Grain stores, earthworks contractors and yard operators level grain, loose soil and snow by pushing it to and fro for hours. The work is dull and dusty, and much of it is done in closed sheds. They want a driverless levelling tractor with a front blade that works a lane by itself, gives off no exhaust, and can be moved between sites on a trailer. It works on floors and level ground, in rain, snow and dust, but not in areas classed for explosive dust.

We sell through farm dealers, who keep one wheel in stock: 27 x 10.50-15, 700 mm over the tread, six M14 studs on 139.7 mm, 100 mm pilot. The machine must take it. Satellite antennas come with the 5/8-11 survey thread.

The maker is a steel fabrication shop. It has no press tools, and castings are bought in.

| Target or limit | Value |
|---|---|
| Volume | 100 a year |
| Works cost | at most €35,000 |
| Width levelled in one pass | at least 3.0 m |
| Width for doors and trailer | at most 2.1 m |
| Length, at that width | at most 3.8 m |
| Height at work | at most 1.6 m |
| Mass | at most 1,300 kg |
| Rated push, at the wheels | 4.9 kN |
| Heap load on each outer part of the blade | 1,000 N, square to it at mid-length |
| Material held ahead of the blade | at least 0.35 m³ |
| Cutting edge, from floor level | 25 mm below to 130 mm above |
| Soil clinging to the blade when it lifts | 100 kg |
| Travel speed | at least 1.0 m/s |
| Work on one charge | 3 h at a mean of 3.5 kW |
| Emergency stop | ISO 13850; restart only by hand at the machine |

---

**What the numbers ask for**

The 350 mm tyre radius turns 4.9 kN of push into 1,720 N·m at the wheels. A heap load of 1,000 N at mid-length of a blade extension puts several hundred newton metres on its pivot. The blade must be 3.0 m wide at work and 2.1 m on the road.

**Getting the push to the ground**

1. **Four driven wheels, skid steering.** With two driven wheels, each would need 860 N·m, and with half of 1,250 kg on them the tyres would need a friction of 0.8. Four evenly loaded wheels need 430 N·m each and a friction of 0.4. Steering by speed difference also saves a steered axle.

2. **Motor and reducer.** A 1.5 kW motor gives 4.8 N·m at 3,000 rpm. Through 100:1 at 90 % that is 430 N·m, at 30 rpm or 1.1 m/s. The reducer is rated at 600 N·m, and the drivers' current limit holds the peak there.

3. **The axle carries the wheel; the reducer only turns it.** Each 42CrMo4 axle runs in two 30210 tapered rollers in a ductile iron housing. With soil on the blade a front wheel carries about 5 kN, and a skid turn at a friction of 0.6 adds 3 kN sideways. With load centres 150 mm apart, the outer bearing then sees (5 x 192 + 3 x 350) / 150 = 13 kN radially. Thrust brings the inner one to a similar equivalent load, against a catalogue rating above 70 kN for each. The reducer hangs on the axle by its hollow shaft, and four rubber buffers, 116 mm from the axis, take 1.3 kN each at peak torque. The drive key is pressed at 600,000 / 22.5 / (86 x 3.5) = 89 MPa.

4. **Castings only at the hubs.** A housing turned from solid would start as a 44 kg bar, 200 mm in diameter and 177 mm long. At 400 a year, the cost aim favours sand castings for housing and wheel hub. Everything else structural is cut, bent, sawn or machined.

**A blade that is wide at work and narrow on the road**

5. **Box with two swinging wings.** A fixed 3 m blade fails the 2.1 m limit. The box is 1,784 mm wide, and an 880 mm wing turns on each front corner from straight ahead to 60 degrees outward. The box holds 1.72 x 0.37 x 0.615 = 0.39 m³.

6. **Hydraulic rams for the wings.** The heap's 1,000 N acts 469 mm from the hinge, so it asks 469 N·m. The ram's lever is 61 mm with the wing straight, 44 mm at 44 degrees and only 31 mm at 60. A 50/25 ram pulls 14.7 kN at 10 MPa. Three electric actuators of this force are the alternative. One pump with three valve sections also serves the lift, and I expect it to cost less.

7. **Ram bases rise with the blade.** The barrels pass 10 mm above the box roof. Bases on the hull would let the roof strike them after 10 mm of lift, so they sit on ears of the lift carriage.

**Lifting without letting the push steer the height**

8. **Upright channels with rollers.** Only 219 mm lies between hull and box. Parallel arms of 180 mm would swing 30 degrees either way for 180 mm of travel, and there 4.9 kN of push would add 2.8 kN of vertical load. Rollers in upright channels keep push and lift apart. With the push centred on the edge, each lower roller carries 4.9 x 565 / 295 / 2 = 4.7 kN. When it lands off centre, acetal pads on the carriage bear on the hull's corners and share the load. The rollers' part of it has to be worked out.

9. **One 40 mm cylinder.** It gives 12.6 kN at 10 MPa. The moving parts, estimated at 270 kg, and 100 kg of soil weigh 3.6 kN. Nuts on two stop rods set the deepest cut.

10. **Welded widths stray, so shims fill the gaps.** Peelable shims under the rollers, at the lower hitch bolts and at the counterweight are set at assembly. This spares machining large weldments.

11. **Edges that can be renewed.** The strips are 450 HB plate, 7.9 mm thick, on M12 weld studs. Their slots let them be set down about 6 mm as they wear.

**Hull, balance and power**

12. **A welded sheet hull.** Floor and rear wall are one bent 3.4 mm sheet. The side walls are 4.8 mm S355, with 12.7 mm pads at the hubs, and the front plate is 7.9 mm. With no press tools, its sheet shapes come from laser and press brake. The fenders are rolled aluminium.

13. **Counterweight.** A 201 kg steel bar, 305 mm deep, sits 1.46 m behind the front axle and gives 294 kg·m. Soil clinging to the blade's back takes 100 x 0.71 = 71 kg·m of that, and the rest helps to balance the blade. A 105 kg bar would give 146 kg·m, which leaves the rear wheels too light for the rated push. The bar grows backward, since the isolator and charging socket sit just above it.

14. **Battery.** An engine fails the exhaust limit. The duty needs 10.5 kWh, and a 51.2 V, 300 Ah pack holds 15.4 kWh. It lies low in the rear bay, where its weight also helps the balance.

15. **Cooling.** Two filtered fans blow in over the motor drivers. The air leaves through 32 floor slots under the tower, which also drain the front bay.

16. **Sensing and stopping.** One lidar on a mast looks ahead, two antennas give position and heading under open sky, and a radar guards the rear. Two stop buttons, the radio and the radar act on a safety relay. It drops the drive contactors and the valve feed, so the spring brakes close. Only the reset button on the rear wall arms it again.

**Bought in**

- Wheels, gearmotors with brakes and encoders, bearings and seals
- Cylinders, hydraulic unit, hose fittings, track rollers and peelable shims
- Battery, drivers, converters, computer, receiver, lidar, radar and lamps
- Latches, gas struts and fasteners

**How the pieces are made**

- Hull, carriage, box and wing plates: laser-cut, bent where needed, MIG welded and powder coated. Holes that must line up are drilled or reamed after welding.
- Rails, beams and posts: sawn tube or bar.
- Axles and pins: turned; axle seats and hinge pins are ground.
- Hub castings: turned, with bearing seats and shrink-fit bores ground.
- Clamp strips: stainless, with no paint to scrape off.
- Controller board: etched and populated FR4.

**Cables and hoses**

- Leads run along the hull in lanes and leave the electronics case by four slots.
- Six oil lines pass the front plate through bulkhead unions. Loops between hull and box take up the lift.
- Mast leads run inside the tubes.

**Order of assembly**

1. Weld and coat the hull; fit rear fittings, counterweight and masts.
2. Shim the rollers; fit carriage, cylinder, channels and stop rods.
3. Lower the gearmotors through the deck, push in the hubs with their axles, then fit the buffers and wheel hubs.
4. Lower in hydraulic unit, driver plates, battery and electronics.
5. Fit lids, hatch, fenders and wheels.
6. Bolt on the box with four M20, then hinge the wings and pin the rams.

For service, two lids open to 70 degrees; with them taken off, the hydraulic unit lifts straight out. A hatch in the tower's slope reaches the mast and lamp leads.

**Check against the brief**

- Volume: the processes need no press tools; capacity for 100 a year is to be tested.
- Works cost: not costed; quotes are needed before release. Sheet work, only two casting patterns and one shared pump serve it.
- Wheel and antennas: met; the hubs have six M14 studs on 139.7 mm and a pilot for the 100 mm bore, and both antenna mounts are 5/8-11.
- Width levelled: met with the wings at 60 degrees, 3.25 m over the cutting edges. At 44 degrees they cover only 2.9 m.
- Travel width: met, under 1.9 m over the hinge horns.
- Length: met, 3.59 m with the wings straight.
- Height: met, 1.45 m over the whip antenna. An open lid stands higher.
- Mass: design figure 1,250 kg, which is what the pieces add up to by estimate. That leaves 50 kg for leads, hoses and paint; to be weighed.
- Rated push: not shown. The motors give 4.9 kN if the reducers reach 90 %, which their maker must confirm, and grip passes by only 6 % on an assumed friction of 0.6. The rear wheels carry less than the front ones, yet must push 2.45 kN. With a 105 kg counterweight they would carry 0.18 x (1,150 + 100) + 71 = 296 kg without soil, or 2.9 kN, and a friction of 0.6 would give 2.45 + 0.6 x 2.9 = 4.2 kN in all. On the 1 m wheelbase the 201 kg bar adds 294 - 146 = 148 kg. That makes 444 kg, or 4.4 kN, and a grip of 0.6 x 4.4 = 2.6 kN. Axle loads are to be weighed and grip to be tested; a shortfall calls for parts to be moved rearward, since the mass limit leaves no room for more ballast. Packed snow gives about 0.3, or 0.3 x 12.3 = 3.7 kN at best, so I ask the buyer on which ground 4.9 kN must hold. Rolling resistance comes off this before the blade.
- Heap load: met for holding. The valves relieve at 12.5 MPa, which is 574 N·m at 60 degrees. The ram can't close the wing against that load there, since friction leaves 420 N·m. At 44 degrees it has about 600.
- Material held: met, 0.39 m³.
- Edge travel: met, 30 mm below to 150 mm above.
- Clinging soil: met for lift force, 12.6 kN against 3.6 kN. The rear axle then keeps an estimated 28 % of the weight, to be tested.
- Speed: met, 1.1 m/s.
- Charge: met by capacity; running time to be tested.
- Emergency stop: circuit provided; conformity to be tested.
- Closed sheds: lane keeping not shown. Roofs shut out the satellites, so steering by lidar, inertial unit and encoders must be developed.
- Rain, snow and dust: seals and filters are drawn; spray through the floor slots and clogging are to be tested. LiFePO4 must not be charged in frost, so the battery needs a heater, which the model lacks.

**Trade-offs, and what stays open**

- Fully raised with wings straight, the tips clear a ramp of only about 4 degrees. Trailer ramps are steeper, so I ask the buyer: can the trailer be one whose bed lowers flat to the ground? Until the answer is in, loading stays open.
- The blade has no trip edge, so a fixed obstacle struck at speed can bend it. A trip edge or shear bolts must be designed before release.
- The wheels have no suspension.

**No safe stop for a person ahead**

Ahead, the lidar is the only sensor. Safety radars like the rear one must watch the blade's full width and the ground it sweeps in a turn, and act on the safety relay; their place and range have to be worked out, since the heap may set them off.

The model that follows doesn't have this guard, and that holds up its release.

design.py (build123d, millimetres) builds the pieces and their assembly, and ends with product, the parts list, where each made piece names the folder of its shop programs. Its other words: bodies: what moves as one, the first standing still; joins: how the copies of a body hold; joints: a tree, each at 0 in the pose drawn; stops: copies that meet at the end of a range; loops: pins that close a linkage; couples: gears, screws, belts and cables; rolls: how it runs on the floor; cables: drawn only; order: each copy with the way it comes from, and how far; show: about six seconds of the product at work; along: threaded on before the wire is fixed; digs: goes into the ground; yearly: how many are made in a year; spec: the ratings, loads, sizes and flows of such a product; drives: what moves each axis; tools: tool points with their payload; unit: two parts of one bought reducer or screw. Part 1 of 5:

FILE: design.py
"""Autonomous levelling tractor: four driven wheels, skid steering, a lifting box blade with two swinging wings.

x is forward, y to the left, z up; the origin lies on the floor midway between the axles.
"""

from math import acos, atan2, cos, degrees, dist, radians, sin, sqrt, tan

from build123d import *


# Stock: sheet gauges, plate and inch tube
GA14, GA12, GA11, GA10 = 1.9, 2.66, 3.04, 3.42
PL5, PL6, PL8, PL10, PL13, PL16, PL19 = 4.76, 6.35, 7.94, 9.53, 12.7, 15.88, 19.05
TUBE_SMALL, TUBE, TUBE_WALL, BEAM_WALL = 25.4, 38.1, 2.4, 3
CLEAR = {3: 3.4, 4: 4.5, 5: 5.5, 6: 6.6, 8: 9, 10: 11, 12: 13.5, 16: 17.5, 20: 22}  # clearance holes
SIDES = (1, -1)  # left, right
CLINCH_HOLE, BLIND_HOLE = 5.4, 8.73  # for self-clinching nuts: M4, and blind M6 in the hull's skin
EDGE_BREAK = (0.2, 0.5)  # on all laser-cut metal: small pieces are tumbled, large blanks brushed by hand; the plates are drawn sharp
FLAT_SEAL, FLAT_SEAL_SET, ALUMINIUM_BEND = 1.5, 1.25, 4  # rubber sheet, free and squeezed; inside radius

# Hull
AXLE_X, AXLE_Z = 500, 350
HULL_REAR, HULL_FRONT, HULL_HALF = -810, 940, 420
FLOOR_Z, RIM_Z, DECK_Z, TOWER_Z = 260, 718, 747, 870
TOWER_FOOT_X, TOWER_KNEE_Z, TOWER_TOP_X = 535, 760, 637
TOWER_BAY_X = 560  # clear of the deck's rails
FLOOR_BEND, ROOF_BEND = 6, 4
INNER = HULL_HALF - PL5
REAR_INNER, FRONT_INNER, FLOOR_TOP = HULL_REAR + GA10, HULL_FRONT - PL8, FLOOR_Z + GA10
CROSS_X, SUPPORT_X, CROSS_WIDE = -720, (-440, -170, 230), 63.5
BED_Y, BED_WIDE, BED_ENDS = 215, 36, (-745, 260)  # the two bed rails
BED_Z = FLOOR_TOP + TUBE + PL13
WINDOW_HALF, WINDOW_Z, WALL_RIB_X, WALL_RIB_DEEP = 335, (FLOOR_TOP + TUBE, 660), 645, 60
VENT_SIZE, VENT_X, VENT_ROW = (100, 6), (700, 820), (16, 24)  # air outlets and drains; count and pitch
RAIL_TOP, MID_RAIL_WIDE = DECK_Z - GA14 - PL8, 76.2
RAIL_Z, OPENING = RAIL_TOP - TUBE / 2, INNER - TUBE
SHELF_Z, SHELF_TIP, SHELF_WIDE, SHELF_HOLES = 488, 240, 50, (260, 340)
FRONT_RIB_DEEP = (45, 25)  # at its foot and its head
HATCH_SIZE, HATCH_OPENING, HATCH_SCREWS = (620, 124), (540, 80), (4, 190, 51)  # for the leads of the mast, lamps and stop button
WEIGHT_SIZE, WEIGHT_BOLTS, WEIGHT_TAP, WEIGHT_DRILL = (304.8, 101.6), 220, 34, 42  # the counterweight's bar
WEIGHT_SHIM = 1.5  # mean thickness, at each end of the bar
WEIGHT_X, WEIGHT_HALF, WEIGHT_TOP = HULL_REAR - 2 - WEIGHT_SIZE[0] / 2, INNER - WEIGHT_SHIM, FLOOR_Z + WEIGHT_SIZE[1]
FRONT_EYE_X, REAR_EYE = 890, (-1070, 340)

# Deck lids
SEAM_X, SEAM_GAP, LID_HALF, LID_DEEP = -30, 4, 418.6, 27
LID_HINGE_Y, LID_KNUCKLE_D, LID_KNUCKLE_LONG, LID_PIN_D = 150, 11, 43, 6
LID_KNUCKLE_BORE = LID_PIN_D + 0.4  # the spring pin grips in the lugs and runs in the knuckles
LID_HINGE_Z = DECK_Z + LID_KNUCKLE_D / 2
LID_LUG_Y = LID_KNUCKLE_LONG + 0.6 + PL6 / 2
STIFFENER_X = (SEAM_X - 55, SEAM_X + 55, 420)
GASKET, GASKET_WIDE, GASKET_Z = 11, 10, RAIL_TOP - 1.5  # drawn free; the lids squeeze it by 28 %
LATCH_X, LATCH_Y, LATCH_SCREWS = -742, 265, 70
FRONT_LATCH_X = 468
STRUT_Y, STRUT_FOOT, STRUT_HEAD, LID_OPENS = 358, (90, 640), (400, 715), 70  # from the seam, and high

# Wheels; along a hub, sizes count outward from the hull's side
TYRE_R, TYRE_HALF, LUG_HIGH, LUGS, WHEEL_Z = 350, 133, 20, 20, 191
RIM_R, RIM_FLANGE_R, RIM_HALF, WELL_R = 190, 212, 118, 168
STUD_CIRCLE, WHEEL_PILOT, WHEEL_FACE, DISC_THICK = 139.7, 100, 202, 8  # six M14 on 139.7
PAD_HALF, PAD_ARM, HUB_PILOT, HUB_CIRCLE, REDUCER_BOLTS = (120, 101), 312, 130, 170, (98, 62)
HOUSING_FOOT, HOUSING_NOSE, HOUSING_FLANGE_D, HOUSING_FLANGE = -12, 165, 200, PL13 + 18
ORING_Z, ORING_GROOVE, ORING_WIDE = 6.5, 125.3, 4.15
BEARING_BORE, BEARING_D, BEARING_WIDE, BEARING_Z = 50, 90, 21.75, (-2, 128)  # 30210
AXLE_D, AXLE_COLLAR_D, AXLE_ENDS, HUB_Z = 45, 65, (-170, 240), (170, 242)
HUB_PILOT_END, HUB_NOSE_D = 222, 76
AXLE_THREAD_END, AXLE_PITCH, HUB_FLANGE_D, HUB_FLANGE_THICK = -16, 1.5, 180, 16
KEY_WIDE, KEY_HIGH, KEY_SUNK = 14, 9, 5.5  # DIN 6885
DRIVE_KEY, HUB_KEY = (-90, 100), (205, 63)  # middle and length
RATIO, MOTOR_Z, MOTOR_X, MOTOR_CIRCLE, MOTOR_D = 100, -90, 150, 145, 122
REDUCER_SIZE, REDUCER_BACK, BRAKE_X, ENCODER_X, ENCODER_END = (226, 160), -175, 360, 415, 450
REDUCER_FACE, REDUCER_TAP, BUFFER_D, BUFFER_TOP = -13, 22, 24, PL13 + 4  # it hangs on the axle, clear of the wall and its weld
MOTOR_SOCKET_X, BRAKE_LEVER_X, BRAKE_SOCKET_X, ENCODER_SOCKET_X = 320, 372, 400, 433

# Fenders
FENDER_R, FENDER_Z, FENDER_OUT, FENDER_FROM = 388, 380, 785, 10
FENDER_END, FENDER_TAIL = 38, 115
LIP_WIDE, LIP_DEEP, LIP_R = 30, 40, 22
ARCH_WIDE = FENDER_OUT - LIP_WIDE - HULL_HALF
ARCH_Y = HULL_HALF + ARCH_WIDE / 2
FENDER_BOLT_R, FENDER_BOLT_ANGLES = 310, (25, 57.5, 90, 122.5, 155)
FLAP_Z, FLAP_THICK, FLAP_BOLT_Z, FLAP_BOLTS = (120, 310), 5, 293, (-125, 0, 125)
POD_Y, POD_WIDE, POD_Z, POD_BACK, TAIL_LAMP_SCREWS = 635, 200, (140, 230), -385, 65

# Lift
LIFT_RANGE = (-30, 150)
BRACKET_DEEP, BRACKET_TAP, BRACKET_DRILL = 60.325, 26, 33
DOWEL_D, DOWEL_LONG, DOWEL_DRILL = 10, 24, 20
CHANNEL_X, CHANNEL_Y, CHANNEL_Z = HULL_FRONT + BRACKET_DEEP, 80, (205, 766)
CHANNEL_WIDE, CHANNEL_DEEP = 88.9, 44.45
ROLLER_X, ROLLER_Z, ROLLER_D, ROLLER_HOLE = CHANNEL_X + CHANNEL_WIDE / 2, (270, 565), 63, 20.5
ROLLER_SHOULDER_D, ROLLER_STUD, ROLLER_SHIM, ROLLER_PLAY = 42, 42, 1.5, 0.2  # the shim's mean thickness, and the play that it leaves a side
BRACKET_Y, BRACKET_Z, BRACKET_WIDE, BRACKET_BOLTS = 136, (283, 691), 101.6, 35
STOP_ROD_X, STOP_ROD_D, STOP_ROD_HOLE, STOP_ROD_TOP = 979, 20, 25, 766
THRUST_AT, THRUST_SIZE, THRUST_SCREWS, THRUST_GAP = (372, 510), (70, 60), 20, 0.4
CARRIAGE_X, CARRIAGE_FOOT = HULL_FRONT + THRUST_GAP + PL6, 335
CARRIAGE_FACE = CARRIAGE_X + PL16
CARRIAGE_TOP = BRACKET_Z[1] - TUBE / 2 - LIFT_RANGE[1]
STOP_NUT_Z = BRACKET_Z[1] + TUBE / 2 - LIFT_RANGE[0]
EAR_Y, EAR_TOP = 225, 702
HITCH_X, HITCH_Y, HITCH_Z, HITCH_D, HITCH_EYE = 1100, 250, (295, 585), 20, 33  # the lower bolts lie across; the upper ones stand upright
HITCH_SHIM = 1.5  # mean thickness, between each hitch arm and its plate
HITCH_LUG_THICK = PL16
HITCH_TOP_Y, HITCH_PLATE_Y, HITCH_FACE = 282, HITCH_Y + PL13 + HITCH_SHIM, HITCH_Z[1] + PL10
LIFT_X, LIFT_PIN_Z, LIFT_EYE = 1030, (205, 560), 25
LIFT_LUG_Y = LIFT_EYE / 2 + 0.5 + PL13 / 2
PIN_D, EYE_PLAY, BORE, ROD_D, BARREL_D = 20, 0.1, 40, 22, 52
FITTING_Z, FITTING_Y, SENSOR_GLAND_Y = 283, (338, 298, 205, -205, -298, -338), (380, -55, -380)
LIMIT_Y, LIMIT_Z, LIMIT_LONG, LIMIT_GAP = 42, (310, 664), 42, 2

# Box blade
BACK_X, BOX_FRONT, BOX_HALF, BOX_FOOT, BOX_TOP = 1200, 1571, 892, 48, 618
BOX_REAR, BOX_INNER, ROOF_UNDER = BACK_X - GA11 - TUBE, BOX_HALF - 2 * GA12 - TUBE_SMALL, BOX_TOP - GA12
BOX_POST_Y = (BOX_INNER + BOX_HALF) / 2
GUSSET_Z, GUSSET_DEEP = 245, 152
STRIP_Z, STUD_Z, CLAMP_HIGH = (0, 97), 75, 40
BEAM_Z = (STUD_Z, ROOF_UNDER - TUBE / 2)
EDGE_RIB_DEEP = 58
BACK_STUDS, SIDE_STUDS, WING_STUDS = (12, 137), (3, 110), (8, 112)  # count and pitch
BACK_STRIP_LONG, SIDE_STRIP_ENDS = 2 * BOX_INNER - 2, (BACK_X + 14, BOX_FRONT + 12)
SIDE_STRIP_X, SIDE_STRIP_LONG = sum(SIDE_STRIP_ENDS) / 2, SIDE_STRIP_ENDS[1] - SIDE_STRIP_ENDS[0]

# Wings; in a wing, x runs from the hinge to the tip and y toward its outer face
WING_ANGLE, WING_RANGE = 44, (0, 60)
WING_TIP, WING_THICK, HINGE_OUT = 880, 59, 8
KNUCKLE_R, KNUCKLE_REACH, KNUCKLE_LONG, BUSH_D, BUSH_LONG, BUSH_FLANGE = 18, 19, 54, 24, 22, 2
HINGE_X, HINGE_Y, WING_FACE = BOX_FRONT + KNUCKLE_REACH, BOX_HALF + HINGE_OUT, WING_THICK + HINGE_OUT
BUSH_BORE, NIPPLE_ANGLE = PIN_D + 0.1, 25
HORN_LONG, HORN_THICK, HORN_RELIEF = 44, 26, 10
WING_HIGH, WING_Z = BOX_TOP - BOX_FOOT, (BOX_TOP + BOX_FOOT) / 2
WING_KNUCKLE_Z = tuple(WING_Z + 229 * k for k in (-1, 0, 1))
# Each wing knuckle stands between two of the box's. The middle one carries the wing; the others stand clear by more than a weld strays.
KNUCKLE_STEP = (KNUCKLE_LONG + PL19) / 2 + BUSH_FLANGE
BOX_KNUCKLE_Z = tuple(z + way * (KNUCKLE_STEP + (0.1 if (z, way) == (WING_Z, -1) else 0.8)) for z in WING_KNUCKLE_Z for way in (-1, 1))
HINGE_PIN_Z = (BOX_KNUCKLE_Z[0] - PL19 / 2, BOX_KNUCKLE_Z[-1] + PL19 / 2)
STILE_DEEP, STILE_HEAD, HEAD_DEEP, PAN_BEND = 63.5, 95.25, 69.85, 6
SKIN_ROOT = 3 - KNUCKLE_REACH  # with the wing straight, its skin stays 3 ahead of the box
STILE_AT, PAN_ROOT = (KNUCKLE_REACH + TUBE / 2, GA11 + STILE_DEEP / 2 - WING_FACE), KNUCKLE_REACH + TUBE
PAN_LONG, PAN_MID, FOOT_TOP = WING_TIP - PAN_ROOT, (WING_TIP + PAN_ROOT) / 2, BOX_FOOT + PL13
WING_STRIP_ENDS = (-20, WING_TIP)  # it laps past the side strip
POST_PIN_D, POST_COLLAR_D, POST_COLLAR, POST_DEEP = 25, 56, 18, 80
POST_ALONG, POST_IN = STILE_AT[0], WING_FACE - TUBE / 2
# The rams' bases ride on ears of the carriage, which lie against the hull's corners, so the roof never meets them
RAM_BASE, RAM_Z, RAM_BARREL_END, RAM_BASE_EYE, RAM_ROD_EYE = (986, 370), 658, 508, 66, 43
RAM_BORE, RAM_ROD_D, RAM_BARREL_D, RAM_SPARE = 50, 25, 60, 3  # the stroke runs that much past the wing's stop at full spread
CLEVIS_Z = RAM_BASE_EYE / 2 + 0.5
RAM_PORTS = (55, 80, 105)  # two hoses and the transducer's plug

# Masts, lamps and sensors
MAST_D, MAST_WALL, MAST_X, TRAY_Z = 31.75, 2.4, 803, 1300
SOCKET_D, SOCKET_LONG, SOCKET_SEAT, SOCKET_BORE, SOCKET_SCREWS = 50, 80, 68, 25, (22, 52)
MAST_SEAL, SOCKET_GROOVE, STAY_Z = 4, (35, 2.7), TOWER_Z - GA10 - SOCKET_LONG + 5
TRAY_X, TRAY_HALF, TRAY_LIP, TRAY_SCREW_R = (762, 898), 110, 24, 27
HOOD_BACK, HOOD_FRONT, HOOD_HALF, HOOD_Z, HOOD_SCREW = 784, 884, 62, 1394, (770, 45)
LIDAR_X, LIDAR_D, LIDAR_HIGH, WHIP_AT, COAX_WAY = 846, 103, 72, (868, 42), (792, 3)
ANTENNA_X, ANTENNA_THREAD, ANTENNA_PITCH = MAST_X + 6, 15.875, 2.309  # 5/8-11
ANTENNA_SOCKET, ANTENNA_TURN, PLUG_HOLE, MAST_HOLE, MAST_HOLE_DROP = 40, -12, 18, 12, 30  # the TNC socket beside the thread, and its lead's way
REAR_MAST_X, REAR_MAST_FOOT, REAR_MAST_R = -858, 590, 130
REAR_MAST_RUN = ((225, 14), (95, -19), (205, 5), (60, 0))  # each straight, and the bend after it
MAST_BRACKET_Z, MAST_BRACKET_HIGH, MAST_BRACKET_BOLTS = 650, 96, (38, 30)
STACK_X, REAR_STACK, STACK_D, STACK_POLE, STACK_BASE, STACK_TIER = 744, (-850, 270, 662), 48, 98, 70, 45
LAMP_X, LAMP_Y, LAMP_Z, LAMP_PIVOT_Z, LAMP_FORK, LAMP_SCREWS, LAMP_GLAND_X = 765, 240, 982, 912, 54, 26, 700
STOP_AT = (700, -292)
PANEL_Z, PANEL_SIZE, PANEL_SCREWS, PANEL_PITCH = 450, (360, 150), (165, 60), 105
REAR_STOP, RESET_AT, BUTTON_HOLE = (-270, 650), (-195, 650), 22.3
FAN_Y, FAN_Z, FAN_SCREWS, FAN_DEEP, FILTER_DEEP, GUARD_WIRE = 270, 520, 52.5, 38, 9, 1.6
REAR_GLANDS = {"antenna": (0, 550), "stack": (350, 590), "left lamp": (380, 510), "right lamp": (-380, 510), "radar": (-195, 390)}
RADAR_X, RADAR_SIZE, RADAR_SCREWS, RADAR_TAP = -1086, (60, 120, 100), 70, 12

# Power and control
BATTERY_X, BATTERY_SIZE, BATTERY_BOLTS = -425, (620, 370, 270), (-270, 0, 270)
PUMP_X, PUMP_AXIS, PUMP_BOLTS, PUMP_FOOT, PUMP_HALF = 130, 105, 105, 6, 245
PLATE_AT, PLATE_SIZE, PLATE_BOLTS = (-481, 325), (528, 174), 249
PLATE_TOP = SHELF_Z + PL6
CASE_X, CASE_SIZE, MOUNT_X, MOUNT_HIGH = 373, (238, 720, 150), 95, 20
CASE_Z = SHELF_Z + MOUNT_HIGH
CHASSIS_TOP = CASE_Z + GA14 + PL5
CASE_SLOT, CASE_SLOT_Y, CASE_SLOT_Z, COVER_SCREWS, COVER_SCREW_DROP, COVER_DEEP = (76, 44), 260, 612, 170, 12, 24
EAR, EAR_THICK, SIGNAL_PLUG, POWER_PLUG = 14, 4, (12, 14), (30, 24)  # diameter and height of the sockets
# Cased units: place, size, and where the signal sockets and the power sockets stand on top
POWER_BOX = ((-578, -PLATE_AT[1], PLATE_TOP), (250, 170, 90), {"12 V": (-75, -15), "24 V": (-25, -15), "coils": (25, -15)},
             {"plus": (-100, 50), "socket": (-50, 50), "minus": (0, 50), "charge": (50, 50), "left": (100, 50), "right": (100, 0), "pump": (100, -50)})
DRIVERS = [((-335, side * PLATE_AT[1], PLATE_TOP), (150, 170, 40),
            {f"{name} {way}": (x, way * y) for name, x, y in (("can", -50, 45), ("encoder", -15, 60), ("brake", 10, 60)) for way in SIDES},
            {"supply": (-35, 0), **{f"motor {way}": (50, way * 25) for way in SIDES}}) for side in SIDES]
CONVERTERS = [((-578, y, PLATE_TOP), (150, 60, 42), {"in": (-55, 0), "out": (55, 0)}, {}) for y in (300, 370)]
SAFETY_RELAY = ((CASE_X, 300, CHASSIS_TOP), (110, 90, 45), {"rear stop": (-30, 33), "reset": (-30, 11), "radar": (-30, -11), "coils": (-30, -33),
                                                            "front stop": (30, 22), "radio": (30, 0), "board": (30, -22)}, {})
COMPUTER = ((CASE_X, 30, CHASSIS_TOP), (170, 150, 55),
            {"supply": (0, 56), "serial": (0, 28), "inertial": (0, 0), "network": (0, -28), "receiver": (0, -56)}, {})
RECEIVER = ((CASE_X, -105, CHASSIS_TOP), (110, 80, 35), {"computer": (0, 20), "rear": (-35, 0), "front": (35, 0)}, {})
NETWORK_SWITCH = ((CASE_X, -210, CHASSIS_TOP), (100, 90, 30), {"supply": (-30, 25), "computer": (-15, 0), "lidar": (30, 0), "radio": (0, -25)}, {})
RADIO = ((CASE_X - 42, -290, CHASSIS_TOP), (100, 56, 30), {"network": (0, 0), "stop": (-30, 0), "whip": (30, 0)}, {})
INERTIAL_UNIT = ((CASE_X + 66, -290, CHASSIS_TOP), (50, 50, 25), {"computer": (0, 0)}, {})
BOARD_AT, BOARD_SIZE, BOARD_THICK, BOARD_STAND = (CASE_X, 180), (160, 110), 1.6, 10
BOARD_HOLES = [(x, y) for x in (-74, 0, 74) for y in (-49, 49)]
BOARD_PLUGS = {"supply": (-70, 28), "can": (-70, 0), "front lamps": (-70, -26), "rear lamps": (-37, 46), "serial": (-37, -46),
               "valves": (70, 20), "sensors": (70, -20), "safety": (37, 46), "fans": (37, -46)}


# ---------------------------------------------------------------- sketch and feature helpers

def polar(r, angle):
    return r * cos(radians(angle)), r * sin(radians(angle))


def ring_of(diameter, count, start=0):
    return [polar(diameter / 2, start + 360 * k / count) for k in range(count)]


def row_of(count, pitch):
    return [pitch * (k - (count - 1) / 2) for k in range(count)]


def corners_of(x, y):
    return [(a * x, b * y) for a in SIDES for b in SIDES]


def outline(*corners, mode=Mode.ADD):
    """A polygon in the open sketch, through corners (u, v) or (u, v, radius)."""
    face = Face(Wire.make_polygon([c[:2] for c in corners]))
    for u, v, radius in (c for c in corners if len(c) > 2):
        face = face.fillet_2d(radius, [face.vertices().sort_by_distance((u, v, 0))[0]])
    add(face, mode=mode)


def mirrored(*corners):
    """Half an outline, completed about v."""
    return [*corners, *((-c[0], *c[1:]) for c in reversed(corners))]


def bent(thick, radius, *line):
    """The section of a bent sheet that lies to the left of the line, with that inside radius at each bend."""
    points = [Vector(p) for p in line]
    ways = [(b - a).normalized() for a, b in zip(points, points[1:])]
    near, far = [], []
    for k, p in enumerate(points):
        before, after = ways[max(k - 1, 0)], ways[min(k, len(ways) - 1)]
        q = p + Vector(0, 0, 1).cross(before + after) * (thick / (1 + before.dot(after)))
        turn = before.cross(after).Z
        radii = ((), ()) if abs(turn) < 1e-9 else ((radius + thick,), (radius,))[::1 if turn > 0 else -1]
        near.append((p.X, p.Y, *radii[0]))
        far.append((q.X, q.Y, *radii[1]))
    outline(*near, *reversed(far))


def holes(diameter, places):
    with Locations(*places):
        Circle(diameter / 2, mode=Mode.SUBTRACT)


def window(wide, high, radius, *places):
    with Locations(*places):
        RectangleRounded(wide, high, radius, mode=Mode.SUBTRACT)


def block(x, y, z, mode=Mode.ADD):
    """A box in the open part, over three spans."""
    with Locations((min(x), min(y), min(z))):
        Box(*(abs(b - a) for a, b in (x, y, z)), align=Align.MIN, mode=mode)


def span(size, middle=0):
    return middle - size / 2, middle + size / 2


def boss(diameter, start, end, places=((0, 0),), plane=Plane.XY, mode=Mode.ADD):
    """Cylinders in the open part, square to the plane."""
    with Locations(*(plane * Pos(u, v, (start + end) / 2) for u, v in places)):
        Cylinder(diameter / 2, abs(end - start), mode=mode)


def bore(diameter, start, end, places=((0, 0),), plane=Plane.XY):
    boss(diameter, start, end, places, plane, Mode.SUBTRACT)


def hexagon(flats, start, end):
    with BuildSketch(Plane.XY.offset(start)) as section:
        RegularPolygon(flats / 2, 6, major_radius=False)
    extrude(section.sketch, amount=end - start)


def revolved(*profile, mode=Mode.ADD):
    """A profile of (diameter, z) or (diameter, z, radius), revolved about z in the open part."""
    with BuildSketch(Plane.XZ) as section:
        outline(*((d / 2, *rest) for d, *rest in profile))
    revolve(section.sketch, Axis.Z, mode=mode)


def tray(length, width, depth, thick, sides="NSEW", plane=Plane.XY, radius=None):
    """A sheet on the plane with flanges folded up at the sides named; the corners close to 0.5."""
    radius = radius or thick
    bend = radius + thick
    back = {side: bend * (side in sides) for side in "NSEW"}
    with BuildPart() as folded:
        block((back["W"] - length / 2, length / 2 - back["E"]), (back["S"] - width / 2, width / 2 - back["N"]), (0, thick))
        for side in sides:
            turn, right, left = {"E": (0, "S", "N"), "N": (90, "E", "W"), "W": (180, "N", "S"), "S": (270, "W", "E")}[side]
            reach, half, gap = (length / 2, width / 2, 0) if side in "EW" else (width / 2, length / 2, thick + 0.5)
            with BuildSketch(Plane.XZ.rotated((0, 0, turn)).offset(half - back[right])):
                bent(thick, radius, (reach - 2 * bend, 0), (reach, 0), (reach, depth))
            extrude(amount=back[right] + back[left] - 2 * half)
            with Locations(Rot(0, 0, turn)):
                block((reach - thick, reach), (gap * (right in sides) - half, half - gap * (left in sides)), (bend, depth))
    add(plane * folded.part)


def square_tube(length, wide, high, wall=TUBE_WALL):
    """A length of steel tube along x."""
    with BuildPart() as part:
        with BuildSketch(Plane.YZ):
            RectangleRounded(wide, high, wall + 0.6)
            RectangleRounded(wide - 2 * wall, high - 2 * wall, 0.6, mode=Mode.SUBTRACT)
        extrude(amount=length / 2, both=True)
    return part.part


def sleeve(outside, inside, length, edge=0.0):
    with BuildPart() as part:
        Cylinder(outside / 2, length, align=(Align.CENTER, Align.CENTER, Align.MIN))
        Hole(inside / 2)
        if edge:
            chamfer(part.edges().filter_by(GeomType.CIRCLE), edge)
    return part.part


def facing(point, way, across=None):
    """The place whose z points that way."""
    return Location(Plane(point, x_dir=across, z_dir=way))


UP, DOWN, FORE, AFT, LEFT, RIGHT = (0, 0, 1), (0, 0, -1), (1, 0, 0), (-1, 0, 0), (0, 1, 0), (0, -1, 0)

# ---------------------------------------------------------------- places

CORNERS = [(end, side) for end in SIDES for side in SIDES]  # front left, front right, rear left, rear right
HUBS = [facing((end * AXLE_X, side * HULL_HALF, AXLE_Z), (0, side, 0), (-end, 0, 0)) for end, side in CORNERS]
MOTOR_PLANE = Plane.YZ.shift_origin((0, 0, MOTOR_Z))
FENDER_BOLTS = [polar(FENDER_BOLT_R, angle) for angle in FENDER_BOLT_ANGLES]
WINGS = [Pos(HINGE_X, side * HINGE_Y) * Rot(0, 0, side * WING_ANGLE) for side in SIDES]
STRIP_PLACES = {  # on the face that carries each strip, amid its studs: x along it, y up, z out
    "back": [facing((BACK_X, 0, STUD_Z), FORE, LEFT)],
    "side": [facing((SIDE_STRIP_X, side * BOX_INNER, STUD_Z), (0, -side, 0), (side, 0, 0)) for side in SIDES],
    "wing": [wing * facing((PAN_MID, -side * WING_FACE, STUD_Z), (0, -side, 0), (side, 0, 0)) for wing, side in zip(WINGS, SIDES)]}
PANEL = facing((HULL_REAR, 0, PANEL_Z), AFT, RIGHT)
SLOPE_MIDDLE = ((TOWER_FOOT_X + TOWER_TOP_X) / 2, 0, (TOWER_KNEE_Z + TOWER_Z) / 2)
HATCH = facing(SLOPE_MIDDLE, (TOWER_KNEE_Z - TOWER_Z, 0, TOWER_TOP_X - TOWER_FOOT_X), RIGHT)
HATCH_HOLES = [(u, side * HATCH_SCREWS[2]) for u in row_of(*HATCH_SCREWS[:2]) for side in SIDES]
PANEL_OPENING, PANEL_HOLES = (PANEL_SIZE[0] - 60, PANEL_SIZE[1] - 50), corners_of(*PANEL_SCREWS)
LAMP_HOLES = [(LAMP_X + x, y) for y, x in corners_of(LAMP_Y, LAMP_SCREWS)]
THRUST_HOLES = [(side * THRUST_AT[0] + y, THRUST_AT[1]) for side in SIDES for y in span(2 * THRUST_SCREWS)]
FANS = [facing((HULL_REAR, side * FAN_Y, FAN_Z), AFT, RIGHT) for side in SIDES]
MAST_BRACKET_HOLES = [(y, MAST_BRACKET_Z + z) for y, z in corners_of(*MAST_BRACKET_BOLTS)]
STACK_BRACKET_HOLES = [(REAR_STACK[1] + 22 * side, REAR_STACK[2] - 42) for side in SIDES]
STACKS = [Pos(STACK_X, 0, TOWER_Z), Pos(REAR_STACK)]
TRAY_SCREWS = ring_of(2 * TRAY_SCREW_R, 2, 90)
BATTERY_HOLES = [(BATTERY_X + x, side * BED_Y) for x in BATTERY_BOLTS for side in SIDES]
PUMP_HOLES = [(PUMP_X + x, y) for x, y in corners_of(PUMP_BOLTS, BED_Y)]
PLATE_HOLES = [(x, y - PLATE_AT[1]) for x in span(2 * PLATE_BOLTS) for y in SHELF_HOLES]
SHELF_X = (*span(2 * MOUNT_X, CASE_X), *span(2 * PLATE_BOLTS, PLATE_AT[0]))
MOUNTS = [(x, side * SHELF_HOLES[1]) for x in SHELF_X[:2] for side in SIDES]
WEIGHT_HOLES = [(x, FLOOR_Z + WEIGHT_SIZE[1] / 2) for x in span(WEIGHT_BOLTS, WEIGHT_X)]
RADAR_HOLES = [(RADAR_X, y) for y in span(2 * RADAR_SCREWS)]
ANTENNA_PLUG = polar(ANTENNA_SOCKET, ANTENNA_TURN - 90)
PLATE_UNITS = [[DRIVERS[0], *CONVERTERS], [DRIVERS[1], POWER_BOX]]  # left, right
CONTROL_UNITS = [COMPUTER, NETWORK_SWITCH, RADIO, RECEIVER, INERTIAL_UNIT, SAFETY_RELAY]
BOARD_POSTS = [(BOARD_AT[0] + x, BOARD_AT[1] + y) for x, y in BOARD_HOLES]


def ear_holes(unit):
    """Where a cased unit is screwed down: at four corners if it is wide, else at both ends."""
    (x, y, _), (long, wide, _), *_ = unit
    return [(x + end * (long + EAR) / 2, y + across) for end in SIDES for across in (span(wide - 30) if wide > 100 else (0,))]


def post_at(angle):
    """The left wing's post, with the wing at that angle."""
    along, inward = polar(POST_ALONG, angle), polar(POST_IN, angle - 90)
    return HINGE_X + along[0] + inward[0], HINGE_Y + along[1] + inward[1]


def heading(start, end):
    return degrees(atan2(end[1] - start[1], end[0] - start[0]))


POST = post_at(WING_ANGLE)
RAM_LONG, RAM_ANGLE = dist(RAM_BASE, POST), heading(RAM_BASE, POST)
RAM_TRAVEL = [dist(RAM_BASE, post_at(angle)) - RAM_LONG + spare for angle, spare in zip(WING_RANGE, (0, RAM_SPARE))]
RAMS = [Pos(RAM_BASE[0], side * RAM_BASE[1], RAM_Z) * Rot(0, 0, side * RAM_ANGLE) for side in SIDES]
STRUT_LONG = dist(STRUT_FOOT, STRUT_HEAD)
LID_HINGE = (0, LID_HINGE_Z)
STRUT_SWING = polar(dist(LID_HINGE, STRUT_HEAD), heading(LID_HINGE, STRUT_HEAD) + LID_OPENS)
STRUT_STROKE = dist(STRUT_FOOT, (STRUT_SWING[0], LID_HINGE_Z + STRUT_SWING[1])) - STRUT_LONG
STRUT_FALL = polar(1, heading(STRUT_HEAD, STRUT_FOOT))
LID_FRAMES = [Pos(SEAM_X, 0, 0) * Rot(0, 0, turn) for turn in (180, 0)]  # rear, front: x runs from the seam to the lid's free edge
STRUTS = [frame * facing((STRUT_HEAD[0], -STRUT_Y, STRUT_HEAD[1]), (STRUT_FALL[0], 0, STRUT_FALL[1]), LEFT) for frame in LID_FRAMES]  # rod down


def rear_mast_line():
    """The rear mast's centre line in x and z: its ends and the corners of its bends."""
    points, lean, before = [(REAR_MAST_X, REAR_MAST_FOOT)], 0, 0
    for straight, turn in REAR_MAST_RUN:
        after = REAR_MAST_R * tan(radians(abs(turn) / 2))
        up, ahead = polar(before + straight + after, lean)
        points.append((points[-1][0] + ahead, points[-1][1] + up))
        lean, before = lean + turn, after
    return points


REAR_MAST_TOP = (rear_mast_line()[-1][0], 0, rear_mast_line()[-1][1])


# ---------------------------------------------------------------- hull

def make_side_wall():
    tail = WEIGHT_X - WEIGHT_SIZE[0] / 2  # the ear that carries the counterweight
    with BuildPart() as part:
        with BuildSketch(Plane.XZ):
            outline((tail, FLOOR_Z, 4), (HULL_FRONT, FLOOR_Z), (HULL_FRONT, TOWER_Z), (TOWER_TOP_X, TOWER_Z, ROOF_BEND + GA10),
                    (TOWER_FOOT_X, TOWER_KNEE_Z, ROOF_BEND + GA10), (TOWER_FOOT_X, RIM_Z), (HULL_REAR, RIM_Z), (HULL_REAR, WEIGHT_TOP, 50),
                    (tail, WEIGHT_TOP, 4))
            holes(CLEAR[16], WEIGHT_HOLES)
            with Locations(*((end * AXLE_X, AXLE_Z) for end in SIDES)):
                Circle(HUB_PILOT / 2 + 3, mode=Mode.SUBTRACT)
                holes(BUFFER_D + 3, corners_of(*REDUCER_BOLTS))
            with Locations(*((end * AXLE_X, FENDER_Z) for end in SIDES)):
                holes(BLIND_HOLE, FENDER_BOLTS)
        extrude(amount=PL5 / 2, both=True)
    return part.part


def make_floor():
    """Floor and rear wall in one bend. The fans' air runs the hull's whole length and leaves under the tower."""
    with BuildPart() as part:
        with BuildSketch(Plane.XZ):
            bent(GA10, FLOOR_BEND, (HULL_REAR, RIM_Z), (HULL_REAR, FLOOR_Z), (FRONT_INNER, FLOOR_Z))
        extrude(amount=INNER, both=True)
        with BuildSketch(Plane.YZ.offset(HULL_REAR)):
            with Locations((0, PANEL_Z)):
                RectangleRounded(*PANEL_OPENING, 10)
                with Locations(*PANEL_HOLES):
                    Circle(BLIND_HOLE / 2)
            with Locations(*((side * FAN_Y, FAN_Z) for side in SIDES)):
                Circle(57)
                with Locations(*corners_of(FAN_SCREWS, FAN_SCREWS)):
                    Circle(CLEAR[4] / 2)
            for diameter, places in ((BLIND_HOLE, MAST_BRACKET_HOLES + STACK_BRACKET_HOLES), (12.5, REAR_GLANDS.values()),
                                     (BUTTON_HOLE, (REAR_STOP, RESET_AT))):
                with Locations(*places):
                    Circle(diameter / 2)
        extrude(amount=GA10, mode=Mode.SUBTRACT)
        with BuildSketch(Plane.XY.offset(FLOOR_Z)):
            with Locations(*((x, y) for x in VENT_X for y in row_of(*VENT_ROW))):
                SlotOverall(*VENT_SIZE)
        extrude(amount=GA10, mode=Mode.SUBTRACT)
    return part.part


def make_front_plate():
    with BuildPart() as part:
        with BuildSketch(Plane.YZ):
            outline(*mirrored((INNER, FLOOR_Z), (INNER, TOWER_Z - GA10)))
            holes(CLEAR[12], [(side * BRACKET_Y + way * BRACKET_BOLTS, z) for side in SIDES for way in SIDES for z in BRACKET_Z])
            holes(DOWEL_D, [(side * BRACKET_Y, z) for side in SIDES for z in BRACKET_Z])
            holes(14, [(y, FITTING_Z) for y in FITTING_Y])
            holes(12, [(y, FITTING_Z) for y in SENSOR_GLAND_Y] + [(LIMIT_Y, z) for z in LIMIT_Z])
        extrude(amount=PL8)
    return part.part


def make_tower_roof():
    with BuildPart() as part:
        with BuildSketch(Plane.XZ):
            bent(GA10, ROOF_BEND, (HULL_FRONT, TOWER_Z), (TOWER_TOP_X, TOWER_Z), (TOWER_FOOT_X, TOWER_KNEE_Z), (TOWER_FOOT_X, RAIL_TOP - TUBE))
        extrude(amount=INNER, both=True)
        for diameter, places in ((MAST_D + 0.5, [(MAST_X, 0)]), (12.5, [(STACK_X, 0)]), (BUTTON_HOLE, [STOP_AT]),
                                 (BLIND_HOLE, LAMP_HOLES), (12.5, [(LAMP_GLAND_X, side * (LAMP_Y - 30)) for side in SIDES])):
            bore(diameter, TOWER_Z - GA10, TOWER_Z, places)
        with BuildSketch(Plane(HATCH)):
            RectangleRounded(*HATCH_OPENING, 10)
            with Locations(*HATCH_HOLES):
                Circle(BLIND_HOLE / 2)
        extrude(amount=-GA10, mode=Mode.SUBTRACT)
    return part.part


def cover(size, thick, screws, opening=None):
    """A screwed-on plate or, with an opening, the flat seal under it."""
    with BuildPart() as part:
        with BuildSketch():
            RectangleRounded(*size, 8)
            holes(CLEAR[6], screws)
            if opening:
                window(*opening, 10, (0, 0))
        extrude(amount=thick)
    return part.part


def make_hatch_cover():
    return cover(HATCH_SIZE, GA10, HATCH_HOLES)


def make_hatch_gasket():
    return cover(HATCH_SIZE, FLAT_SEAL, HATCH_HOLES, HATCH_OPENING)


def make_front_rib():
    """Takes the lift cylinder's moment off the front plate"""
    with BuildPart() as part:
        with BuildSketch(Plane.XZ):
            foot, head = FRONT_RIB_DEEP
            outline((0, FLOOR_TOP), (0, STAY_Z), (-head, STAY_Z), (-foot, WINDOW_Z[0] + 100), (-foot, FLOOR_TOP))
        extrude(amount=PL13 / 2, both=True)
    return part.part


def make_mast_stay():
    """Holds the foot of the mast's socket to the front plate"""
    with BuildPart() as part:
        with BuildSketch():
            outline((FRONT_INNER - MAST_X, -70), (FRONT_INNER - MAST_X, 70), (-38, 36, 20), (-38, -36, 20))
            holes(SOCKET_D + 0.3, [(0, 0)])
        extrude(amount=PL5)
    return part.part


def make_bulkhead():
    with BuildPart() as part:
        with BuildSketch(Plane.YZ):
            outline(*mirrored((INNER - 10, FLOOR_TOP), (INNER, FLOOR_TOP + 10), (INNER, RAIL_TOP - TUBE)))
            window(2 * WINDOW_HALF, WINDOW_Z[1] - WINDOW_Z[0], 40, (0, sum(WINDOW_Z) / 2))
        extrude(amount=GA11 / 2, both=True)
    return part.part


def make_wall_rib():
    """Braces the side wall beside the front hub, and leaves the way to the front plate open"""
    low, high = FLOOR_TOP, TOWER_Z - GA10
    with BuildPart() as part:
        with BuildSketch(Plane.YZ):
            outline((-WALL_RIB_DEEP, low), (-10, low), (0, low + 10), (0, high - 10), (-10, high), (-WALL_RIB_DEEP, high))
        extrude(amount=GA11 / 2, both=True)
    return part.part


def make_counterweight():
    """Balances the blade, so that the rear wheels keep their grip"""
    with BuildPart() as part:
        block(span(WEIGHT_SIZE[0], WEIGHT_X), span(2 * WEIGHT_HALF), (FLOOR_Z, WEIGHT_TOP))
        for side in SIDES:
            bore(16, side * WEIGHT_HALF, side * (WEIGHT_HALF - WEIGHT_TAP), WEIGHT_HOLES, Plane.XZ)
            bore(14, side * WEIGHT_HALF, side * (WEIGHT_HALF - WEIGHT_DRILL), WEIGHT_HOLES, Plane.XZ)
        bore(6, WEIGHT_TOP - RADAR_TAP, WEIGHT_TOP, RADAR_HOLES)
        bore(5, WEIGHT_TOP - RADAR_TAP - 4, WEIGHT_TOP, RADAR_HOLES)
    return part.part


def make_counterweight_shim():
    """Peeled at assembly to fill the gap between the bar and the hull's ear"""
    return sleeve(34, 16.5, WEIGHT_SHIM)


def make_lashing_eye():
    """For towing and for tying down on a trailer"""
    with BuildPart() as part:
        with BuildSketch(Plane.XZ):
            outline(*mirrored((44, 0), (28, 60, 24)))
            holes(30, [(0, 28)])
        extrude(amount=PL13 / 2, both=True)
    return part.part


def make_cross_member():
    return square_tube(2 * INNER, CROSS_WIDE, TUBE)


def make_bed_support():
    return square_tube(2 * BED_Y + BED_WIDE, CROSS_WIDE, TUBE)


def make_side_rail():
    return square_tube(TOWER_FOOT_X - REAR_INNER, TUBE, TUBE)


def make_end_rail():
    return square_tube(2 * OPENING, TUBE, TUBE)


def make_middle_rail():
    return square_tube(2 * OPENING, MID_RAIL_WIDE, TUBE)


def make_bed_rail():
    """Carries the battery and the hydraulic unit"""
    with BuildPart() as part:
        with BuildSketch():
            with Locations((sum(BED_ENDS) / 2, 0)):
                RectangleRounded(BED_ENDS[1] - BED_ENDS[0], BED_WIDE, 5)
            holes(10, [(x, 0) for x, y in BATTERY_HOLES + PUMP_HOLES if y > 0])
        extrude(amount=PL13)
    return part.part


def make_shelf_bracket():
    with BuildPart() as part:
        with BuildSketch():
            outline(*mirrored((SHELF_WIDE / 2 - 10, SHELF_TIP, 8), (SHELF_WIDE / 2, INNER)))
            holes(8, [(0, y) for y in SHELF_HOLES])
        extrude(amount=-PL8)
    return part.part


def make_hub_pad():
    """Its arm carries the wheel's bending moment up to the side rail"""
    with BuildPart() as part:
        with BuildSketch():
            outline(*mirrored((PAD_HALF[0], -PAD_HALF[1], 40), (*PAD_HALF, 40), (40, PAD_ARM, 20)))
            holes(HUB_PILOT, [(0, 0)])
            holes(12, ring_of(HUB_CIRCLE, 6))
            holes(BUFFER_D, corners_of(*REDUCER_BOLTS))
        extrude(amount=PL13)
        chamfer(part.edges().filter_by(GeomType.CIRCLE).filter_by(lambda e: abs(e.radius - HUB_PILOT / 2) < 0.1).sort_by(Axis.Z)[-1], 1)
    return part.part


def make_cylinder_foot():
    with BuildPart() as part:
        with BuildSketch(Plane.XZ):
            root, low = HULL_FRONT - LIFT_X, FLOOR_Z - LIFT_PIN_Z[0]
            outline((root, low), (-40, -24, 20), (24, -24, 20), (24, 24, 20), (-26, 24, 3), (-26, low + 24, 10), (root, low + 43))
            holes(PIN_D, [(0, 0)])
        extrude(amount=PL13 / 2, both=True)
    return part.part


# ---------------------------------------------------------------- deck lids

def lid(start, end, sides, own, latches):
    """A lid from x = start to end, top face on z = 0; its edge at the seam is notched round each hinge, but for a tab under its own knuckle."""
    with BuildPart() as part:
        tray(end - start, 2 * LID_HALF, LID_DEEP, GA14, sides, Plane(((start + end) / 2, 0, 0), x_dir=FORE, z_dir=DOWN))
        for side in SIDES:
            block((SEAM_X - own * 5, SEAM_X + own * 3), span(2 * LID_LUG_Y, side * LID_HINGE_Y), (-GA14, 0))
            for notch in ((-own * (LID_LUG_Y + 5), own * 0.3), (own * (LID_KNUCKLE_LONG + 0.3), own * (LID_LUG_Y + 5))):
                block(span(18, SEAM_X), [side * LID_HINGE_Y + y for y in notch], (-GA14, 0), Mode.SUBTRACT)
        with BuildSketch():
            with Locations(*latches):
                SlotOverall(121, 41, rotation=90)
                with Locations((0, LATCH_SCREWS), (0, -LATCH_SCREWS)):
                    Circle(CLEAR[4] / 2)
        extrude(amount=-GA14, mode=Mode.SUBTRACT)
    return part.part


def make_rear_lid():
    return lid(HULL_REAR, SEAM_X - SEAM_GAP / 2, "NSW", 1, [(LATCH_X, side * LATCH_Y) for side in SIDES])


def make_front_lid():
    return lid(SEAM_X + SEAM_GAP / 2, TOWER_FOOT_X - 2, "NS", -1, [(FRONT_LATCH_X, 0)])


def make_lid_stiffener():
    """Keeps a lid's unfolded edge down on the gasket"""
    return square_tube(2 * OPENING - 20, TUBE_SMALL, TUBE_SMALL)


def gasket(start, end):
    wide = 2 * INNER - 20
    with BuildPart() as part:
        with BuildSketch():
            with Locations(((start + end) / 2, 0)):
                RectangleRounded(end - start, wide, GASKET_WIDE + 4)
                RectangleRounded(end - start - 2 * GASKET_WIDE, wide - 2 * GASKET_WIDE, 4, mode=Mode.SUBTRACT)
        extrude(amount=GASKET)
    return part.part


def make_rear_gasket():
    return gasket(REAR_INNER + 10, SEAM_X - 14)


def make_front_gasket():
    return gasket(SEAM_X + 14, TOWER_FOOT_X - 12)


def make_lid_knuckle():
    return sleeve(LID_KNUCKLE_D, LID_KNUCKLE_BORE, LID_KNUCKLE_LONG, 0.3)


def make_lid_hinge_lug():
    with BuildPart() as part:
        with BuildSketch(Plane.XZ):
            outline(*mirrored((7, RAIL_TOP - LID_HINGE_Z), (7, 7, 6)))
            holes(LID_PIN_D, [(0, 0)])
        extrude(amount=PL6 / 2, both=True)
    return part.part


def make_strut_foot_lug():
    """Lies in the corner between the bulkhead and the middle rail"""
    root, top = GA11 / 2 - STRUT_FOOT[0], RAIL_TOP - TUBE - STRUT_FOOT[1]
    with BuildPart() as part:
        with BuildSketch(Plane.XZ):
            outline((root, -14), (20, -14, 8), (12, 14, 8), (root + 32, top), (root + 8, top), (root, top - 8))
            holes(6, [(0, 0)])
        extrude(amount=PL8 / 2, both=True)
    return part.part


def make_strut_head_lug():
    with BuildPart() as part:
        with BuildSketch(Plane.XZ):
            outline(*mirrored((12, -12, 8), (36, DECK_Z - GA14 - STRUT_HEAD[1] - 5), (36, DECK_Z - GA14 - STRUT_HEAD[1])))
            holes(6, [(0, 0)])
        extrude(amount=PL8 / 2, both=True)
    return part.part


# ---------------------------------------------------------------- hubs

HOUSING_CORE, HOUSING_ROOT_D, HOUSING_NOSE_D = 78, 114, 108
HUB_BOSS_D, STUD_HOLE = (80, 84), 14.5
AXLE_SHAFT, AXLE_SEAT, HOUSING_SEAT = AXLE_D - 0.02, BEARING_BORE + 0.02, BEARING_D - 0.02  # g6 in the reducer, m5 and M7 bearing seats
AXLE_HUB_SEAT = AXLE_D + 0.05  # the hub is shrunk on, so the key bears no reversing load
AXLE_RELIEF, AXLE_RELIEF_Z, AXLE_TAP, AXLE_DRILL = 47.6, (-3, 0), 32, 42

def make_hub_housing():
    spigot, seat = HUB_PILOT - 0.16, HOUSING_SEAT  # H9/d9 pilot
    groove, shoulders = span(ORING_WIDE, ORING_Z), (BEARING_Z[0] + BEARING_WIDE, BEARING_Z[1])
    with BuildPart() as part:
        revolved((seat + 2, HOUSING_FOOT), (spigot - 2, HOUSING_FOOT), (spigot, HOUSING_FOOT + 1), (spigot, groove[0]), (ORING_GROOVE, groove[0]),
                 (ORING_GROOVE, groove[1]), (spigot, groove[1]), (spigot, PL13), (HOUSING_FLANGE_D, PL13), (HOUSING_FLANGE_D, HOUSING_FLANGE),
                 (HOUSING_ROOT_D, HOUSING_FLANGE, 6), (HOUSING_NOSE_D, HOUSING_NOSE), (seat + 2, HOUSING_NOSE), (seat, HOUSING_NOSE - 1),
                 (seat, shoulders[1]),
                 (HOUSING_CORE, shoulders[1]), (HOUSING_CORE, shoulders[0]), (seat, shoulders[0]), (seat, HOUSING_FOOT + 1))
        bore(CLEAR[12], PL13, HOUSING_FLANGE, ring_of(HUB_CIRCLE, 6))
    return part.part


def make_axle():
    inner, outer = AXLE_ENDS
    shaft, seat, collar, (low, high) = AXLE_SHAFT, AXLE_SEAT, BEARING_Z[1] + BEARING_WIDE, AXLE_RELIEF_Z
    with BuildPart() as part:
        revolved((0, inner), (shaft - 2, inner), (shaft, inner + 1), (shaft, AXLE_THREAD_END), (BEARING_BORE - 2, AXLE_THREAD_END),
                 (BEARING_BORE, AXLE_THREAD_END + 1),
                 (BEARING_BORE, low), (AXLE_RELIEF, low), (AXLE_RELIEF, high), (seat - 1, high), (seat, high + 0.5), (seat, collar),
                 (AXLE_COLLAR_D - 2, collar), (AXLE_COLLAR_D, collar + 1),
                 (AXLE_COLLAR_D, HUB_Z[0] - 1), (AXLE_COLLAR_D - 2, HUB_Z[0]), (AXLE_HUB_SEAT, HUB_Z[0]), (AXLE_HUB_SEAT, outer - 1),
                 (AXLE_HUB_SEAT - 2, outer), (0, outer))
        bore(16, outer - AXLE_TAP, outer)
        bore(14, outer - AXLE_DRILL, outer)
        with BuildSketch(Plane.YZ.offset(AXLE_D / 2 - KEY_SUNK)):
            for middle, length in (DRIVE_KEY, HUB_KEY):
                with Locations((0, middle)):
                    SlotOverall(length, KEY_WIDE, rotation=90)
        extrude(amount=KEY_HIGH, mode=Mode.SUBTRACT)
    return part.part


KEYWAY_TOP = AXLE_D / 2 + 3.8


def make_wheel_hub():
    """Wheel face: six M14 studs on a 139.7 circle round a 100 pilot."""
    back, pilot = WHEEL_FACE - HUB_FLANGE_THICK, WHEEL_PILOT - 0.2
    with BuildPart() as part:
        revolved((AXLE_D + 2, HUB_Z[0]), (HUB_BOSS_D[0], HUB_Z[0]), (HUB_BOSS_D[1], back), (HUB_FLANGE_D - 2, back), (HUB_FLANGE_D, back + 1),
                 (HUB_FLANGE_D, WHEEL_FACE - 1),
                 (HUB_FLANGE_D - 2, WHEEL_FACE), (pilot, WHEEL_FACE), (pilot, HUB_PILOT_END - 2), (pilot - 4, HUB_PILOT_END),
                 (HUB_NOSE_D, HUB_PILOT_END, 2), (HUB_NOSE_D, HUB_Z[1] - 1), (HUB_NOSE_D - 2, HUB_Z[1]), (AXLE_D + 2, HUB_Z[1]),
                 (AXLE_D, HUB_Z[1] - 1), (AXLE_D, HUB_Z[0] + 1))
        bore(STUD_HOLE, back, WHEEL_FACE, ring_of(STUD_CIRCLE, 6))
        block((0, KEYWAY_TOP), span(KEY_WIDE), HUB_Z, Mode.SUBTRACT)
    return part.part


def make_hub_washer():
    return sleeve(68, CLEAR[16], PL8)


# ---------------------------------------------------------------- fenders

def fender_run(section, last, tail):
    """Carries a section in (radius, y) over the wheel, up to the last angle, with a straight end at both sides."""
    start, end = (Plane((0, 0, 0), x_dir=(cos(a), 0, sin(a)), z_dir=(-sin(a), 0, cos(a))) for a in (radians(FENDER_FROM), radians(last)))
    revolve(start * section, Axis((0, 0, 0), RIGHT), last - FENDER_FROM)
    extrude(start * section, amount=FENDER_END, dir=-start.z_dir)
    extrude(end * section, amount=tail, dir=end.z_dir)


FRONT_RUN, REAR_RUN = (180 - FENDER_FROM, FENDER_END), (180, FENDER_TAIL)


def arch_section():
    with BuildSketch() as section:
        with Locations((FENDER_R - GA11 / 2, 0)):
            Rectangle(GA11, ARCH_WIDE)
    return section.sketch


def lip_section():
    with BuildSketch() as section:
        bent(GA11, LIP_R - GA11, (FENDER_R, 0), (FENDER_R, LIP_WIDE), (FENDER_R - LIP_DEEP, LIP_WIDE))
    return section.sketch


def make_front_arch():
    section = arch_section()
    with BuildPart() as part:
        fender_run(section, *FRONT_RUN)
    return part.part


def make_rear_arch():
    section = arch_section()
    with BuildPart() as part:
        fender_run(section, *REAR_RUN)
        bore(CLEAR[6], -FENDER_R, GA11 - FENDER_R, [(y, FLAP_BOLT_Z - FENDER_Z) for y in FLAP_BOLTS], Plane.YZ)
    return part.part


def make_front_lip():
    section = lip_section()
    with BuildPart() as part:
        fender_run(section, *FRONT_RUN)
    return part.part


def make_left_rear_lip():
    section = lip_section()
    with BuildPart() as part:
        fender_run(section, *REAR_RUN)
    return part.part


def make_right_rear_lip():
    with BuildPart() as part:
        mirror(make_left_rear_lip(), Plane.XZ)
    return part.part


def make_fender_flange():
    with BuildPart() as part:
        with BuildSketch(Plane.XZ):
            Circle(FENDER_R - GA11)
            Circle(FENDER_BOLT_R - 18, mode=Mode.SUBTRACT)
            with Locations((0, polar(FENDER_R, FENDER_FROM)[1])):
                Rectangle(2 * FENDER_R, FENDER_R, align=(Align.CENTER, Align.MIN), mode=Mode.INTERSECT)
            holes(CLEAR[6] + 0.4, FENDER_BOLTS)
        extrude(amount=GA11 / 2, both=True)
    return part.part


def make_lamp_pod():
    reach = -POD_BACK - sqrt(FENDER_R ** 2 - (POD_Z[1] - GA11) ** 2)
    middle = sum(POD_Z) / 2
    with BuildPart() as part:
        tray(POD_Z[1] - POD_Z[0], POD_WIDE, reach, GA11, "NSE", Plane((POD_BACK, 0, middle), x_dir=UP, z_dir=FORE), ALUMINIUM_BEND)
        bore(2 * FENDER_R, -POD_WIDE, POD_WIDE, plane=Plane.XZ)
        bore(CLINCH_HOLE, POD_BACK, POD_BACK + GA11, [(side * TAIL_LAMP_SCREWS, middle) for side in SIDES], Plane.YZ)
        bore(12, POD_BACK, POD_BACK + GA11, [(0, middle)], Plane.YZ)
    return part.part


def make_mud_flap():
    with BuildPart() as part:
        with BuildSketch(Plane.YZ):
            outline(*mirrored((ARCH_WIDE / 2, FLAP_Z[0] - FLAP_BOLT_Z, 3), (ARCH_WIDE / 2, FLAP_Z[1] - FLAP_BOLT_Z, 3)))
            holes(CLEAR[6], [(y, 0) for y in FLAP_BOLTS])
        extrude(amount=-FLAP_THICK)
    return part.part


def make_flap_strip():
    with BuildPart() as part:
        with BuildSketch(Plane.YZ):
            RectangleRounded(ARCH_WIDE - 40, 24, 4)
            holes(6, [(y, 0) for y in FLAP_BOLTS])
        extrude(amount=-PL6)
    return part.part


# ---------------------------------------------------------------- lift

def make_lift_channel():
    with BuildPart() as part:
        with BuildSketch():
            outline(*mirrored((CHANNEL_WIDE / 2, 0), (CHANNEL_WIDE / 2, CHANNEL_DEEP), (CHANNEL_WIDE / 2 - PL13, CHANNEL_DEEP),
                              (CHANNEL_WIDE / 2 - PL13, PL13)))
        extrude(amount=CHANNEL_Z[1] - CHANNEL_Z[0])
    return part.part


def make_channel_bracket():
    with BuildPart() as part:
        block((0, BRACKET_DEEP), span(BRACKET_WIDE), span(TUBE))
        bore(STOP_ROD_HOLE, -TUBE, TUBE, [(STOP_ROD_X - HULL_FRONT, 0)])
        bore(12, 0, BRACKET_TAP, [(way * BRACKET_BOLTS, 0) for way in SIDES], Plane.YZ)
        bore(10.2, 0, BRACKET_DRILL, [(way * BRACKET_BOLTS, 0) for way in SIDES], Plane.YZ)
        bore(DOWEL_D, 0, DOWEL_DRILL, plane=Plane.YZ)
        with Locations(Plane.YZ.offset(DOWEL_DRILL)):  # the drill's point
            Cone(DOWEL_D / 2, 0, 0.3 * DOWEL_D, align=(Align.CENTER, Align.CENTER, Align.MIN), mode=Mode.SUBTRACT)
    return part.part


def make_carriage_plate():
    with BuildPart() as part:
        with BuildSketch(Plane.YZ):
            outline(*mirrored((HITCH_Y + 30, CARRIAGE_FOOT, 20), (HULL_HALF, CARRIAGE_TOP - 40, 40), (HULL_HALF, EAR_TOP, 4), (EAR_Y, EAR_TOP, 12),
                              (EAR_Y, CARRIAGE_TOP, 25)))
            holes(5, THRUST_HOLES)
            window(56, 110, 27, *((side * (BRACKET_Y + HITCH_Y) / 2, (CARRIAGE_FOOT + CARRIAGE_TOP) / 2) for side in SIDES))
        extrude(amount=PL16)
    return part.part


THRUST_SINK = 1.5  # how far the screws' heads lie under the face
THRUST_COUNTERSINK = 11.2 + 2 * THRUST_SINK


def make_thrust_pad():
    """Bears on the hull's corner when the blade is loaded on one side, and so spares the rollers"""
    with BuildPart() as part:
        with BuildSketch():
            RectangleRounded(*THRUST_SIZE, 6)
        extrude(amount=PL6)
        with Locations(*((x, 0, PL6) for x in span(2 * THRUST_SCREWS))):
            CounterSinkHole(CLEAR[5] / 2, THRUST_COUNTERSINK / 2, counter_sink_angle=90)
    return part.part


def make_roller_cheek():
    seat, neck, front = CARRIAGE_TOP - PL19, CHANNEL_X + 4, ROLLER_X + 38
    with BuildPart() as part:
        with BuildSketch(Plane.XZ):
            outline((CARRIAGE_FACE, CARRIAGE_FOOT), (neck, CARRIAGE_FOOT), (neck, ROLLER_Z[0] - 35, 10), (front, ROLLER_Z[0] - 35, 25),
                    (front, ROLLER_Z[1] + 35, 25), (neck, ROLLER_Z[1] + 35, 25), (neck, seat), (CARRIAGE_FACE, seat))
            holes(ROLLER_HOLE, [(ROLLER_X, z) for z in ROLLER_Z])
        extrude(amount=PL19 / 2, both=True)
    return part.part


def make_rod_seat():
    """Runs out to the hitch arm, as a rib along the carriage plate's top edge at the root of the ear"""
    root, arm = CARRIAGE_FACE - STOP_ROD_X, HITCH_Y - PL13 / 2 - BRACKET_Y
    with BuildPart() as part:
        with BuildSketch():
            outline((root, -30), (18, -30, 6), (18, arm), (root, arm))
            holes(16, [(0, 0)])
        extrude(amount=PL19 / 2, both=True)
    return part.part


STOP_ROD_LONG, STOP_ROD_THREAD, STOP_ROD_SPIGOT, STOP_ROD_BAR = STOP_ROD_TOP - CARRIAGE_TOP, 80, 19, 20.637
RELIEF_WIDE, STOP_ROD_RELIEF = 3, 13
